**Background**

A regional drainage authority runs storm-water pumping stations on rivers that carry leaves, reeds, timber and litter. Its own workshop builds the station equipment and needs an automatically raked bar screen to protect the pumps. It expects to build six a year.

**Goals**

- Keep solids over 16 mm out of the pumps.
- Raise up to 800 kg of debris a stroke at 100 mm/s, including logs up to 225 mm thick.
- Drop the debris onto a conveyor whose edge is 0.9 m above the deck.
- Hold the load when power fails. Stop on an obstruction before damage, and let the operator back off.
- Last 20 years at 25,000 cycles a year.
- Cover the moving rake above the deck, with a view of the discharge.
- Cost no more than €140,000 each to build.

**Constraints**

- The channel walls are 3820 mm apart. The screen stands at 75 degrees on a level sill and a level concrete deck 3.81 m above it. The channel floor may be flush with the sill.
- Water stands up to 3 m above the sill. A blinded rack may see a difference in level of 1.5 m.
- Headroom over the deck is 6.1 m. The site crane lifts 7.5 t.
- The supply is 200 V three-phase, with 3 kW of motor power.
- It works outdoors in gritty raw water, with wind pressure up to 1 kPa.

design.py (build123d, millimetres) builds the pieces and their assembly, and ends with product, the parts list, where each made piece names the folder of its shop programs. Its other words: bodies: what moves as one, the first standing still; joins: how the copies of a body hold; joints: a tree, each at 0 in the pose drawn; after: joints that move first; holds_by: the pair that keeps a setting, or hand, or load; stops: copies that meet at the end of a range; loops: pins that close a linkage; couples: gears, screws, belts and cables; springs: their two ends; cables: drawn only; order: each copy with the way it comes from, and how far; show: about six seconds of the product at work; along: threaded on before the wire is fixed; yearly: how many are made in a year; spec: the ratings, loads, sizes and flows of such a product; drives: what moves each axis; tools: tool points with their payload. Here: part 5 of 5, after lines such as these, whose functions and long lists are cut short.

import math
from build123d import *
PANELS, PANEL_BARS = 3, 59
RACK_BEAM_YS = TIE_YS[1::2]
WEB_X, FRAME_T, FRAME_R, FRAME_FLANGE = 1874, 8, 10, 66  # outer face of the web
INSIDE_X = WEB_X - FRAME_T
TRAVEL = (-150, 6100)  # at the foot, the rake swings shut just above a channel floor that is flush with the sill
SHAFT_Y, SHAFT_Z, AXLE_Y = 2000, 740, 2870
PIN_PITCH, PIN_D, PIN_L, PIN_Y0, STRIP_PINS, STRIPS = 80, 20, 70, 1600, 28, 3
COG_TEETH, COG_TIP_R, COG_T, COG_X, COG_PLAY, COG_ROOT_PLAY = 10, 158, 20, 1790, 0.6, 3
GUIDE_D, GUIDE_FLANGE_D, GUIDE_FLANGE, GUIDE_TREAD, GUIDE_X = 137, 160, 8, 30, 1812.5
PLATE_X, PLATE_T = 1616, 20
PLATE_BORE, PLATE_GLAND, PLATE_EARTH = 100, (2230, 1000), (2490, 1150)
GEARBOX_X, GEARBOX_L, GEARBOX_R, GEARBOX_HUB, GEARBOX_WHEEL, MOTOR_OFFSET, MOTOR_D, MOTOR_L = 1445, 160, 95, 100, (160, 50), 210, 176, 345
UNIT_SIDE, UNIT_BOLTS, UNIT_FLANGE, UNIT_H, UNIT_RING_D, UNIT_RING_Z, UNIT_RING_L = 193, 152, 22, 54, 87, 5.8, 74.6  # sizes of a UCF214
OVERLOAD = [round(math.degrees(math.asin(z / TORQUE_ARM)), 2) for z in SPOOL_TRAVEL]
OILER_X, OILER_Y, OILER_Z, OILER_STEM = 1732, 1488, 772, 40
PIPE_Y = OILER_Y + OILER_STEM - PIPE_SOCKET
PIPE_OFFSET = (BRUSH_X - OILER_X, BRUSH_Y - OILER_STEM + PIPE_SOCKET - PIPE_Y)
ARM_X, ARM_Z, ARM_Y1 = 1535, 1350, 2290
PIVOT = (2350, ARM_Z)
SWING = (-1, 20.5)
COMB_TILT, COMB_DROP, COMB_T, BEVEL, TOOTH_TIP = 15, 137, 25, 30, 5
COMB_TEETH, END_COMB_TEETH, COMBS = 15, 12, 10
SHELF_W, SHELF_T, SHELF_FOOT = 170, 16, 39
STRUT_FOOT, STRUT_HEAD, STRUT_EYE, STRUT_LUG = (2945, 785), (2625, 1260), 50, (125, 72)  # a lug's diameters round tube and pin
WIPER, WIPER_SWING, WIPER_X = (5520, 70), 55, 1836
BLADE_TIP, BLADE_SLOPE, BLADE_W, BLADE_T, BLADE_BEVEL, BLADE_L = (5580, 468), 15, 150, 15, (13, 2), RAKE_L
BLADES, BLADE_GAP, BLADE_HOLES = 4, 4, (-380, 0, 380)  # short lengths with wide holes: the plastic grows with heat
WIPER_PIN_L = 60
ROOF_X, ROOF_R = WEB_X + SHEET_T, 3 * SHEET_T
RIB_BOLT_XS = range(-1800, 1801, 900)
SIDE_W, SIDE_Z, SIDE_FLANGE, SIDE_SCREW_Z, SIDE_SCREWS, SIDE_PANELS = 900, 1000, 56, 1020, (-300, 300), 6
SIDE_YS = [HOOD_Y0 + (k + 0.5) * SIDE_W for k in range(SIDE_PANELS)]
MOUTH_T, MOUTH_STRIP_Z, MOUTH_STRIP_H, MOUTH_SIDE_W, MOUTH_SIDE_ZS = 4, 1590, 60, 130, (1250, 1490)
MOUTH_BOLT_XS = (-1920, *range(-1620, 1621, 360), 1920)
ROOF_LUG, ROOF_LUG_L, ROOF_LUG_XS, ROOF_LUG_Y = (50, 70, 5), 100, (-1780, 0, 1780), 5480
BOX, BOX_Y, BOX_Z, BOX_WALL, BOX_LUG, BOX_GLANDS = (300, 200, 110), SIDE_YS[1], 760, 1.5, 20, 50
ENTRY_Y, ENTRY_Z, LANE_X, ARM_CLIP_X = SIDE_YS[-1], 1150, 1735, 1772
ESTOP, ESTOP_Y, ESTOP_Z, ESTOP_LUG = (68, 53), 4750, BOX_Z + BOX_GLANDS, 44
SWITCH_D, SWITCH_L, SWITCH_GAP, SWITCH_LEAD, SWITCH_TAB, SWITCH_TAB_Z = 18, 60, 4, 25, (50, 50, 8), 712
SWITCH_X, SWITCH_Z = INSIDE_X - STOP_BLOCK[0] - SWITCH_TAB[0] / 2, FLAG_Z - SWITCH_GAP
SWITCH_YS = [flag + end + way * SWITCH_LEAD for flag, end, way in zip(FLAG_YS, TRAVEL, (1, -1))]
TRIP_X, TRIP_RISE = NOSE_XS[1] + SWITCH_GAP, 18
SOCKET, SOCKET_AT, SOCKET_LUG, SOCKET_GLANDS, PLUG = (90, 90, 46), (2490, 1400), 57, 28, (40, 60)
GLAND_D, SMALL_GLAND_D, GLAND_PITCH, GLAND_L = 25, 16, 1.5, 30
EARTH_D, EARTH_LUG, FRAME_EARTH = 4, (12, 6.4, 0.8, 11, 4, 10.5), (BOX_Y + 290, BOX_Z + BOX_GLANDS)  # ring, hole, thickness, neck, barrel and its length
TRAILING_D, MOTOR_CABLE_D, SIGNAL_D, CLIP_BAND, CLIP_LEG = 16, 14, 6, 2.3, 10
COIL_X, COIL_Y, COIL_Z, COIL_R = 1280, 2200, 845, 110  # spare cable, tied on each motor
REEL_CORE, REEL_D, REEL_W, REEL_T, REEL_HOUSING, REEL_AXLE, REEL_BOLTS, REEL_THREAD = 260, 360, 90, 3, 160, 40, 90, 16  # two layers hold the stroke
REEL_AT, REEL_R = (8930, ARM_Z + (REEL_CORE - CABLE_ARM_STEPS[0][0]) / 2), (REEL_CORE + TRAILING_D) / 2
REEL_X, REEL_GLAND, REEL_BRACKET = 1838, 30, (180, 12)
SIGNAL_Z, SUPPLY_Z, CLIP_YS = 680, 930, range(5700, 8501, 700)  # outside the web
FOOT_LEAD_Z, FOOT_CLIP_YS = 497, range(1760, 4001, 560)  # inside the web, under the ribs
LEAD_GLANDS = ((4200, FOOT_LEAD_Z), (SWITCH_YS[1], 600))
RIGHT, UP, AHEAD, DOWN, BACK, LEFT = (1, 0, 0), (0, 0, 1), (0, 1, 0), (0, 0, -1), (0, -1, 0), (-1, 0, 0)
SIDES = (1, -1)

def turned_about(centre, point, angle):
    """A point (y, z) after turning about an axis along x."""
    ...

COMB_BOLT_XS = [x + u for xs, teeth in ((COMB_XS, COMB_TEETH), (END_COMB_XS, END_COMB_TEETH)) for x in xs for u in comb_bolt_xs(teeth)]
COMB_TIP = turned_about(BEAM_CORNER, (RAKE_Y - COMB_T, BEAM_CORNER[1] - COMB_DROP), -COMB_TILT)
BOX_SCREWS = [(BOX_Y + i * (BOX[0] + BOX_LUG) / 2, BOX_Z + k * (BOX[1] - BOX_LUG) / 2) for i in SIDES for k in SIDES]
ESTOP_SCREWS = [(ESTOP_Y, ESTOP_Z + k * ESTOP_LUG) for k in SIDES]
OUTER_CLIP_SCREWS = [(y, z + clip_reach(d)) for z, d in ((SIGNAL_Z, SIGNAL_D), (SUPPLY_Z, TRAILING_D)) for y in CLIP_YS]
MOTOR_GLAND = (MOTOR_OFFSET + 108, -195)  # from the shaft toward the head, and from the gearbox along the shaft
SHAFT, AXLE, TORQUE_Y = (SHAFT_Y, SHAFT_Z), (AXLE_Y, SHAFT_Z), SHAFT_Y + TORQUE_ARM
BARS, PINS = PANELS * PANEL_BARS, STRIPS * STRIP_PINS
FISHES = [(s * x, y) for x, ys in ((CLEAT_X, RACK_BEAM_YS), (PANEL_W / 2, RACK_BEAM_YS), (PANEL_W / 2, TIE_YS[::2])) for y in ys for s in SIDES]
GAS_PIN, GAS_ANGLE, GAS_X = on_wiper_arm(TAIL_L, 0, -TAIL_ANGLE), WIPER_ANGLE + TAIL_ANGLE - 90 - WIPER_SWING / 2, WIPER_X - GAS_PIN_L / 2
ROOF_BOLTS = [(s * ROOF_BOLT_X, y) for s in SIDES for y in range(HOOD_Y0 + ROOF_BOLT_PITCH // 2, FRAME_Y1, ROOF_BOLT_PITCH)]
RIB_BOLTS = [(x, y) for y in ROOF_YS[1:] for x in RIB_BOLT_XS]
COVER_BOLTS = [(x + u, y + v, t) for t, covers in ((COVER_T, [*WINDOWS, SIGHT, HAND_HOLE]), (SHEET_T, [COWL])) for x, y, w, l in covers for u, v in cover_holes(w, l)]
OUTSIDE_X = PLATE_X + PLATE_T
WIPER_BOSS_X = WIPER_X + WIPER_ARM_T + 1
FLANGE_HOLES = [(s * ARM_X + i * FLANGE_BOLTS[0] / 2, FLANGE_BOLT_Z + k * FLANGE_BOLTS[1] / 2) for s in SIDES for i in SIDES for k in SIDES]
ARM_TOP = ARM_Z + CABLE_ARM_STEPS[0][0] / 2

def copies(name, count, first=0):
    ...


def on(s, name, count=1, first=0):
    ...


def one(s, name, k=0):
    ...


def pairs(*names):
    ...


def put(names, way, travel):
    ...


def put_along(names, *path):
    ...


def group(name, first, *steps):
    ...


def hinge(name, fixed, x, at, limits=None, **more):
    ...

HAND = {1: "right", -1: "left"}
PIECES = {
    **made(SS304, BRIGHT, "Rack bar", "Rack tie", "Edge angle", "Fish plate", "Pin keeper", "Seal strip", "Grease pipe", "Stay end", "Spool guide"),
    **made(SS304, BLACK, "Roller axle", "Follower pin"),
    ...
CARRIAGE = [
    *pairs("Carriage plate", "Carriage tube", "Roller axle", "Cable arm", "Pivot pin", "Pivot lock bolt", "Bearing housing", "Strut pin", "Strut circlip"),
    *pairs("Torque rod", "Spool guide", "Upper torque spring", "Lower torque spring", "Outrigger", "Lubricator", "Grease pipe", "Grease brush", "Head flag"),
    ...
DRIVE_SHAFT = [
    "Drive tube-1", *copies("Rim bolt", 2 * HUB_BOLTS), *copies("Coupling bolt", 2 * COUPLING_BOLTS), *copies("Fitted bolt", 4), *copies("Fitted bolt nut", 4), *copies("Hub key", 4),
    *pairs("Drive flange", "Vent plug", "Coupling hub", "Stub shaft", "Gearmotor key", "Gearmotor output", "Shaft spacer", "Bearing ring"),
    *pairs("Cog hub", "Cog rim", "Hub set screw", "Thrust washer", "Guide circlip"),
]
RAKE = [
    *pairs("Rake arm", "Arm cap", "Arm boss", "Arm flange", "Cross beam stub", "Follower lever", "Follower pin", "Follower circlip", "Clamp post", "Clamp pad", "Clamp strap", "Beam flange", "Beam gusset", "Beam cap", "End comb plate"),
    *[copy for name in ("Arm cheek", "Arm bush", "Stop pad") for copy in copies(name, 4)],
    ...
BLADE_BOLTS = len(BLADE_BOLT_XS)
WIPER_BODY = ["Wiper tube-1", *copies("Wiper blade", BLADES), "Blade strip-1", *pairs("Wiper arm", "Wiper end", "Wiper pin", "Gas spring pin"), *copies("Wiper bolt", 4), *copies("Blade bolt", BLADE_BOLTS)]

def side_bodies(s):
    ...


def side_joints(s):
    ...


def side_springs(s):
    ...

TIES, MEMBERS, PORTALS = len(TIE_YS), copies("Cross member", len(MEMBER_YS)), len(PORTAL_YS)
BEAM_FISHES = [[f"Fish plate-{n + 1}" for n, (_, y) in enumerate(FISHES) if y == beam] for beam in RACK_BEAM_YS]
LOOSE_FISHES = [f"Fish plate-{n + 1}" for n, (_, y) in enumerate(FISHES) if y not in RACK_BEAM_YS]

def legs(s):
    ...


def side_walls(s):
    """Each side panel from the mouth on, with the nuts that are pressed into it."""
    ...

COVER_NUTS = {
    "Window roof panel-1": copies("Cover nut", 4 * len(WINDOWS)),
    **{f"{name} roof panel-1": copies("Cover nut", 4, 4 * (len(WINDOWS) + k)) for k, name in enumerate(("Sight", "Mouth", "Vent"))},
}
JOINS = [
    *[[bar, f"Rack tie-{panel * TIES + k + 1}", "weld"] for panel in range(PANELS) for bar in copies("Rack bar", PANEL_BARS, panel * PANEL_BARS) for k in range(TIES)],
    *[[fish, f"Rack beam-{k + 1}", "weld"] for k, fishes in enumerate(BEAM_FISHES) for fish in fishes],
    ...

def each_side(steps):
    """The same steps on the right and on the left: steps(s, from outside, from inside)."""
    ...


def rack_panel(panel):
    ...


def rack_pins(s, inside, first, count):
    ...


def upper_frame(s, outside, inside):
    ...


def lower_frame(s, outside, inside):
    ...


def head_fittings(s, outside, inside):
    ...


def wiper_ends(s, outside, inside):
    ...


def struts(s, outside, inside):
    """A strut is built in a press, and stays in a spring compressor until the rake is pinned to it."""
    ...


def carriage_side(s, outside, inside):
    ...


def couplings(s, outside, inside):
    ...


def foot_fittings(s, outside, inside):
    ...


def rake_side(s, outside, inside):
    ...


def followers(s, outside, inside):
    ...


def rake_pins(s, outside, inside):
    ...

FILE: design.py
def wiring(s, outside, inside):
    return [
        put(on(s, "Terminal box") + on(s, "Terminal row") + on(s, "Terminal box lid"), outside, 40),
        put(on(s, "Stop station") + on(s, "Stop button"), outside, 40),
        put(on(s, "Box screw", len(BOX_SCREWS + ESTOP_SCREWS)), outside, 130),
        put(on(s, "Limit switch", 2), UP, 50),
        put(on(s, "Limit switch nut", 2), UP, 25),
        put(on(s, "Signal cable clip", len(CLIP_YS)) + on(s, "Supply cable clip", len(CLIP_YS)) + on(s, "Lead gland", 2) + on(s, "Earth lug"), outside, 80),
        put(on(s, "Outer clip screw", len(OUTER_CLIP_SCREWS)) + on(s, "Earth screw"), outside, 60),
        put(on(s, "Foot lead clip", len(FOOT_CLIP_YS)), inside, 80),
        put(on(s, "Inner clip screw", len(FOOT_CLIP_YS)), inside, 80),
        put(on(s, "Reel housing") + on(s, "Reel drum"), inside, 30),
        put(on(s, "Reel bolt", 4), outside, 40),
        put(one(s, "Cable plug"), outside, 30),
        put(one(s, "Trailing cable clip"), UP, 30),
        put(one(s, "Trailing clip screw"), UP, 30),
    ]


def side_panels(s, outside, inside):
    gland = (put(one(s, "Cable gland"), outside, 30), put(one(s, "Gland nut"), inside, 20))
    return [
        *[group(f"{HAND[s]} wall {k + 1}", panel, put(nuts, DOWN, 20), *(gland if y == ENTRY_Y else ())) for k, (y, (panel, nuts)) in enumerate(zip(SIDE_YS, side_walls(s)))],
        *[put_along(f"@{HAND[s]} wall {k + 1}", (s * 60, 0, 0), (0, 0, 700)) for k in range(SIDE_PANELS)],
        put(on(s, "Side panel bolt", SIDE_PANELS * len(SIDE_SCREWS)), outside, 30),
    ]


LOW_PINS = 8
STOP_WAYS = [(0, *turned_about((0, 0), (0, 1), angle)) for angle in SWING]
BLADE_WAY, COMB_WAY = (0, *turned_about((0, 0), (0, 1), BLADE_SLOPE)), (0, *turned_about((0, 0), (1, 0), -COMB_TILT))
ROOF = ["@mouth roof", "@sight roof", "@lifting panel", "@window roof", "Wide roof panel-1", "Narrow roof panel-2", "@vent roof"]
ORDER = [
    {"put": MEMBERS},
    put_along("Apron-1", (0, 60, 0), (0, 0, 300)),
    put(["Discharge cover-1", "Back sheet-1"], UP, 300),
    *each_side(upper_frame),
    put(copies("Portal beam", PORTALS), UP, 60),
    *each_side(head_fittings),
    group("stay", "Stay tube-1", *each_side(lambda s, outside, inside: [put(one(s, "Stay end"), outside, 40)])),
    put("@stay", AHEAD, 3000),
    *each_side(lambda s, outside, inside: [put(one(s, "Stay bolt"), outside, 110)]),
    group(
        "wiper", "Wiper tube-1",
        *each_side(lambda s, outside, inside: [put(one(s, "Wiper end"), outside, 30)]),
        put(copies("Wiper blade", BLADES), BLADE_WAY, 20), put("Blade strip-1", BLADE_WAY, 20), put(copies("Blade bolt", BLADE_BOLTS), BLADE_WAY, 40),
    ),
    put("@wiper", BACK, 2400),
    *each_side(wiper_ends),
    group(
        "rack", copies("Rack beam", len(RACK_BEAM_YS)),
        *each_side(lambda s, outside, inside: [put(legs(s), outside, 30)]),
        put([fish for fishes in BEAM_FISHES for fish in fishes], UP, 50),
        *[step for panel in range(PANELS) for step in rack_panel(panel)],
        put(LOOSE_FISHES, DOWN, 50),
        put_along(copies("Tie bolt", 2 * len(FISHES)), (0, -70, 0), (0, 0, -200)),
    ),
    put("@rack", BACK, 200),
    *each_side(lower_frame),
    group(
        "mouth", "Mouth beam-1",
        *each_side(lambda s, outside, inside: [put(one(s, "Mouth post"), DOWN, 30), put(one(s, "Deck foot"), outside, 30), put(one(s, "Mouth pad"), BACK, 30)]),
        put(pairs("Grab rail"), UP, 30),
    ),
    put("@mouth", UP, 700),
    *each_side(lambda s, outside, inside: rack_pins(s, inside, LOW_PINS, PINS - LOW_PINS)),
    group(
        "carriage", pairs("Carriage tube"),
        *each_side(struts),
        *each_side(carriage_side),
        group("drive tube", "Drive tube-1", *each_side(lambda s, outside, inside: [put(one(s, "Drive flange"), outside, 30), put(one(s, "Vent plug"), outside, 20)])),
        put("@drive tube", BACK, 300),
        *each_side(couplings),
    ),
    put("@carriage", BACK, 1400),
    *each_side(foot_fittings),
    group("arms", "Arm cross beam-1", *each_side(rake_side), put("Follower tube-1", BACK, 60), *each_side(followers)),
    put("@arms", UP, 500),
    *each_side(rake_pins),
    group(
        "rake beam", "Rake beam-1",
        *each_side(lambda s, outside, inside: [put(one(s, "Beam cap"), outside, 30)]),
        put(pairs("Beam flange"), AHEAD, 30), put("Rake shelf-1", COMB_WAY, 30), put(pairs("Beam gusset"), BACK, 130), put(copies("Side gusset", 8), BACK, 60),
        *each_side(lambda s, outside, inside: [put(one(s, "Vent plug", 4), outside, 20)]),
        put(copies("Comb plate", COMBS) + pairs("End comb plate"), COMB_WAY, -30), put(copies("Comb bolt", len(COMB_BOLT_XS)), COMB_WAY, -50),
    ),
    put("@rake beam", BACK, 60),
    put(copies("Flange bolt", len(FLANGE_HOLES)), BACK, 120),
    put(copies("Flange nut", len(FLANGE_HOLES)), AHEAD, 40),
    *each_side(wiring),
    *each_side(side_panels),
    group("lifting panel", "Narrow roof panel-1", put(copies("Roof lug", len(ROOF_LUG_XS)), UP, 30)),
    *[group(panel.removesuffix(" panel-1").lower(), panel, put(nuts, DOWN, 20)) for panel, nuts in COVER_NUTS.items()],
    *[put(panel, UP, 100) for panel in ROOF],
    put(copies("Roof washer", len(ROOF_BOLTS)), UP, 20),
    put(copies("Roof bolt", len(ROOF_BOLTS)), UP, 40),
    group("wide hatches", pairs("Wide hatch"), put(copies("Hatch rib", 4), UP, 30)),
    put("@wide hatches", UP, 60),
    put(copies("Hatch", 3) + ["Window pane-1", "Sight pane-1", "Hand hole cover-1", "Vent cowl-1"], UP, 60),
    put(copies("Cover washer", len(COVER_BOLTS)), UP, 20),
    put(copies("Cover bolt", len(COVER_BOLTS)), UP, 40),
    put("Head sheet-1", AHEAD, 30),
    put(copies("Head sheet bolt", 4) + copies("Rib bolt", len(RIB_BOLT_XS) + len(RIB_BOLTS)), AHEAD, 40),
    put(copies("Rib nut", len(RIB_BOLTS)), BACK, 30),
    put(["Mouth strip-1"], BACK, 20),
    put(pairs("Mouth side strip"), BACK, 20),
    put(copies("Mouth bolt", len(MOUTH_BOLT_XS) + 2 * len(MOUTH_SIDE_ZS)), BACK, 30),
]

# Supply: 200 V three-phase, 14 A running and 80 A starting, from the site's relay panel, which stands apart and holds the isolator, fuses,
# earth-leakage breaker, reversing contactors and overload relays. Control circuit: 24 V DC, 1 A, fused. The site's cable ends in each terminal box.
# Gearmotor (6.6 A), its brake (0.3 A), its thermal switch and earth: supply cable, the reel's slip rings, trailing cable 10 x 1.5 mm2, plug, socket box, motor cable 8 x 1.5 mm2.
# The gearmotors face opposite ways on the one shaft, so two phases are crossed in the left socket box.
# The contactors switch the brakes on their DC side, so the carriage runs on 6.
# Overload switch: its own lead to the socket box, then two cores of the trailing cable. It conducts while it sees the torque arm's nose.
# Too much force or a broken lead latches out the contactor that was running. A hold-to-run button bridges the switch for the other direction, and backs the rake off.
# Limit switches: their own leads to the terminal box; left and right in series. Their flags open them 25 before the buffers, and 50 after the followers have left the rails.
# At the foot the panel waits 3 s for the rake to shut, then reverses; at the head it parks.
# Stop buttons: their own leads to the terminal box, normally closed, in series with the contactor coils; the brakes then close.
# Earth: 2.5 mm2 from each terminal box to its side frame, and from each socket box to its carriage plate, each on a screw of its own on bare metal.
def side_cables(s):
    def cable(d, *points, finish="black rubber"):
        return {"d": d, "finish": finish, "through": [[body, [s * x, y, z], [s * way[0], way[1], way[2]]] for body, (x, y, z), way in points]}

    def turns(body, centre, r, x0, x1, quarters):
        """Quarter turns of a helix, counted from its lowest point."""
        pitch = (x1 - x0) / (len(quarters) - 1)
        return [(body, (x0 + n * pitch, *turned_about(centre, (centre[0], centre[1] - r), -90 * k)), (0, *turned_about((0, 0), (-1, 0), -90 * k))) for n, k in enumerate(quarters)]

    def through_web(y, z, onward):
        return [("frame", (INSIDE_X, y, z), RIGHT), ("frame", (WEB_X + GLAND_L, y, z), RIGHT), ("frame", (WEB_X + GLAND_L + 30, y + onward * 30, z), (0, onward, 0))]

    motor, box_x, socket_x, socket_z = f"{HAND[s]} gearmotor", WEB_X + BOX[2] / 2, OUTSIDE_X + SOCKET[2] / 2, SOCKET_AT[1] - SOCKET[0] / 2 - GLAND_L
    clipped, signal_x, switch_end = TRAILING_D / 2 + CLIP_BAND, WEB_X + SIGNAL_D / 2 + CLIP_BAND, SWITCH_Z - SWITCH_L
    inner_x, reel_x, trip_z, wound = INSIDE_X - SIGNAL_D / 2 - CLIP_BAND, REEL_X - REEL_GLAND, SHAFT_Z + TRIP_RISE, ARM_TOP - ARM_Z + clipped
    wraps = turns("carriage", PIVOT, wound, LANE_X, ARM_CLIP_X, range(7))
    reeled = turns("frame", REEL_AT, REEL_R, LANE_X + (REEL_W - TRAILING_D) / 2 - 1, LANE_X, range(-9, 0))
    gland = (GEARBOX_X + MOTOR_GLAND[1], SHAFT_Y + MOTOR_GLAND[0], SHAFT_Z)
    box_end, gland_end, lug_x, lug_l = BOX[0] / 2, BOX[0] / 2 + GLAND_L, EARTH_LUG[4] / 2, EARTH_LUG[3] + EARTH_LUG[5]
    coil = [(motor, (COIL_X - COIL_R * math.cos(a), COIL_Y - COIL_R * math.sin(a), COIL_Z + (MOTOR_CABLE_D + 2) * a / math.tau), (math.sin(a), -math.cos(a), 0)) for a in (k * math.pi / 2 for k in range(10))]
    return [
        cable(
            TRAILING_D,
            ("frame", (box_x, BOX_Y, BOX_Z + 22), UP), ("frame", (box_x, BOX_Y, BOX_Z + BOX[1] / 2 + GLAND_L), UP), ("frame", (box_x, BOX_Y + 70, SUPPLY_Z + 30), AHEAD),
            *[("frame", (WEB_X + clipped, y, SUPPLY_Z), AHEAD) for y in CLIP_YS],
            ("frame", (ROOF_X + GLAND_L + 60, ENTRY_Y, ENTRY_Z - 60), UP), ("frame", (ROOF_X + GLAND_L, ENTRY_Y, ENTRY_Z), LEFT), ("frame", (INSIDE_X, ENTRY_Y, ENTRY_Z), LEFT),
            ("frame", (reel_x, ENTRY_Y, ENTRY_Z + 60), UP), ("frame", (reel_x, ENTRY_Y - 30, REEL_AT[1] - 60), UP), ("frame", (reel_x, REEL_AT[0] - REEL_HOUSING / 2 - GLAND_L, REEL_AT[1]), AHEAD),
        ),
        # The reel keeps the trailing cable taut, 230 above the frame and clear of rollers and posts.
        cable(
            TRAILING_D,
            *reeled, ("frame", (LANE_X, REEL_AT[0], REEL_AT[1] - REEL_R), BACK), *wraps,
            ("carriage", (ARM_CLIP_X + 22, SOCKET_AT[0] - 52, SOCKET_AT[1]), AHEAD), ("carriage", (OUTSIDE_X + SOCKET[2] + PLUG[1], *SOCKET_AT), LEFT),
        ),
        cable(
            MOTOR_CABLE_D,
            (motor, gland, LEFT), (motor, (COIL_X - COIL_R, gland[1], SHAFT_Z + 60), UP), *coil,
            ("carriage", (PLATE_X - 20, *PLATE_GLAND), RIGHT), ("carriage", (OUTSIDE_X + GLAND_L, *PLATE_GLAND), RIGHT), ("carriage", (OUTSIDE_X + 90, PLATE_GLAND[0] + 70, PLATE_GLAND[1] + 80), (0, 0.7, 0.7)),
            ("carriage", (socket_x, SOCKET_AT[0] - SOCKET_GLANDS, socket_z), UP),
        ),
        cable(SIGNAL_D, ("carriage", (TRIP_X + SWITCH_L, TORQUE_Y, trip_z), RIGHT), ("carriage", (TRIP_X + SWITCH_L + 35, TORQUE_Y + 30, trip_z + 50), UP), ("carriage", (socket_x, SOCKET_AT[0] + SOCKET_GLANDS, socket_z), UP)),
        cable(
            SIGNAL_D,
            ("frame", (SWITCH_X, SWITCH_YS[0], switch_end), DOWN), ("frame", (inner_x - 30, SWITCH_YS[0] + 10, FOOT_LEAD_Z + 40), DOWN), ("frame", (inner_x - 20, SWITCH_YS[0] + 50, FOOT_LEAD_Z), AHEAD),
            *[("frame", (inner_x, y, FOOT_LEAD_Z), AHEAD) for y in FOOT_CLIP_YS],
            ("frame", (INSIDE_X - 30, LEAD_GLANDS[0][0] - 30, FOOT_LEAD_Z), AHEAD), *through_web(*LEAD_GLANDS[0], 1),
            ("frame", (box_x, BOX_Y - gland_end, BOX_Z - BOX_GLANDS), AHEAD), ("frame", (box_x, BOX_Y - box_end, BOX_Z - BOX_GLANDS), AHEAD), ("frame", (box_x, BOX_Y - 72, BOX_Z - 22), UP),
        ),
        cable(
            SIGNAL_D,
            ("frame", (SWITCH_X, SWITCH_YS[1], switch_end), DOWN), *through_web(*LEAD_GLANDS[1], -1),
            *[("frame", (signal_x, y, SIGNAL_Z), BACK) for y in CLIP_YS[::-1]],
            ("frame", (box_x, BOX_Y + gland_end, BOX_Z - BOX_GLANDS), BACK), ("frame", (box_x, BOX_Y + box_end, BOX_Z - BOX_GLANDS), BACK), ("frame", (box_x, BOX_Y + 72, BOX_Z - 22), UP),
        ),
        cable(
            SIGNAL_D,
            ("frame", (WEB_X + ESTOP[1] / 2, ESTOP_Y + ESTOP[0] / 2 + GLAND_L, ESTOP_Z), AHEAD),
            ("frame", (box_x, BOX_Y - gland_end, ESTOP_Z), AHEAD), ("frame", (box_x, BOX_Y - box_end, ESTOP_Z), AHEAD), ("frame", (box_x, BOX_Y - 72, BOX_Z + 22), DOWN),
        ),
        cable(
            EARTH_D,
            ("frame", (box_x, BOX_Y + 72, BOX_Z + 22), UP), ("frame", (box_x, BOX_Y + box_end, FRAME_EARTH[1]), AHEAD), ("frame", (box_x, BOX_Y + gland_end, FRAME_EARTH[1]), AHEAD),
            ("frame", (WEB_X + lug_x, FRAME_EARTH[0] - lug_l, FRAME_EARTH[1]), AHEAD),
            finish="green plastic",
        ),
        cable(EARTH_D, ("carriage", (socket_x, SOCKET_AT[0], socket_z), DOWN), ("carriage", (OUTSIDE_X + lug_x, PLATE_EARTH[0], PLATE_EARTH[1] + lug_l), DOWN), finish="green plastic"),
    ]


# Travel, swing, wiper, flaps, seconds: the comb rakes the bars and pushes the wiper; the ramps open it, and lift the followers through the flaps.
UPSTROKE = (
    (5294, SWING[1], 0, 0, 2), (5484, SWING[1], 32, 0, 0.45), (5520, 18.9, 34, 0, 0.1), (5560, 17.3, 29.5, 0, 0.1),
    (5650, 13.5, 3, 0, 0.2), (5710, 11, 0, 19.5, 0.15), (5975, 0, 0, 22, 0.6), (TRAVEL[1], 0, 0, 0, 0.3),
)

PAYLOAD = 800
SHELF_MIDDLE = (0, *turned_about(COMB_TIP, (COMB_TIP[0] + COMB_T + SHELF_T, COMB_TIP[1] + SHELF_FOOT + SHELF_W / 2), -COMB_TILT))

product = {
    "name": "Single-rake climbing bar screen",
    "yearly": 6,
    "pieces": PIECES,
    "bodies": {"frame": MEMBERS, "carriage": CARRIAGE, "drive shaft": DRIVE_SHAFT, "rake": RAKE, "wiper": WIPER_BODY, **side_bodies(1), **side_bodies(-1)},
    "joins": JOINS,
    "joints": [
        {"name": "travel", "type": "slide", "on": "frame", "moves": "carriage", "at": [GUIDE_X + GUIDE_TREAD / 2, *SHAFT], "axis": AHEAD, "range": TRAVEL},
        {**hinge("drive shaft", "carriage", OUTSIDE_X + UNIT_H / 2, SHAFT), "axis": LEFT},
        # The springs press the rake onto its follower rails, or onto its stop screws where it has left them; nothing locks it
        {**hinge("swing", "carriage", ARM_X, PIVOT, SWING), "moves": "rake", "after": {"travel": TRAVEL[0]}, "holds_by": "load"},
        hinge("wiper", "frame", WIPER_BOSS_X + WIPER_PIN_L / 2, WIPER, (0, WIPER_SWING), axis=LEFT, holds_by=["Gas spring tube-1", "Gas spring rod-1"]),
        *side_joints(1), *side_joints(-1),
    ],
    # Installed, it takes 21 kN to climb with the payload or to open the rake on the ramps, and 24 to ride over a wedged stick.
    "drives": [{"joint": "travel", "by": ["Gearmotor-1", "Gearmotor output-1"], "rated": 28200, "peak": 42000, "speed": 100, "brake": True}],
    "tools": [{"on": "Rake shelf-1", "at": SHELF_MIDDLE, "payload_kg": PAYLOAD}],
    "couples": [
        {"follows": "drive shaft", "drive": "travel", "ratio": 360 / (COG_TEETH * PIN_PITCH), "between": ["Cog rim-1", "Rack roller-11"]},
    ],
    "stops": [
        *[{"joint": "travel", "at": at, "between": [one(1, "Guide roller", k), one(1, "Buffer", k)]} for k, at in enumerate(TRAVEL)],
        *[{"joint": "swing", "at": at, "between": [one(1, "Stop pad", k), one(1, "Stop screw", k)]} for k, at in enumerate(SWING)],
        *[{"joint": f"{HAND[s]} gearmotor", "at": at, "between": [one(s, "Torque spool"), one(s, "Spring seat", 1 - k)]} for k, at in enumerate(OVERLOAD) for s in SIDES],
        *[{"joint": "wiper", "at": at, "between": ["Wiper arm-1", one(1, "Wiper stop", k)]} for k, at in enumerate((0, WIPER_SWING))],
    ],
    "loops": [
        *[{"between": [f"{HAND[s]} damper rod", "rake"], "at": [s * ARM_X, *STRUT_HEAD], "axis": RIGHT} for s in SIDES],
        *[{"between": [f"{HAND[s]} torque spool", f"{HAND[s]} gearmotor"], "type": "slot", "at": [s * ARM_X, TORQUE_Y, SHAFT_Z], "axis": RIGHT, "along": AHEAD} for s in SIDES],
        *[{"between": [f"{HAND[s]} gas spring rod", "wiper"], "at": [s * GAS_X, *GAS_PIN], "axis": RIGHT} for s in SIDES],
    ],
    "springs": side_springs(1) + side_springs(-1),
    "cables": side_cables(1) + side_cables(-1),
    "order": ORDER,
    "show": [
        {"move": {"travel": TRAVEL[0]}, "seconds": 0.4},
        {"move": {"swing": SWING[1]}, "seconds": 0.6},
        *[{"move": {"travel": travel, "swing": swing, "wiper": wiper, "right flap": flap, "left flap": flap}, "seconds": seconds, "steady": True} for travel, swing, wiper, flap, seconds in UPSTROKE],
        {"move": {"travel": 0}, "seconds": 1.7},
    ],
    "spec": {
        "grams": 6000000,
        "volts": 200,
        "watts": 3000,
        "loads": [{"on": "Rake shelf-1", "newtons": PAYLOAD * 9.81, "way": BACK, "at": SHELF_MIDDLE}],
        "flows": [{"of": "grease", "bar": 5, "in": [s * OILER_X, PIPE_Y + 2, OILER_Z], "out": [s * (OILER_X + PIPE_OFFSET[0]), PIPE_Y + PIPE_OFFSET[1] - 2, OILER_Z], "bore": 3} for s in SIDES],
    },
}
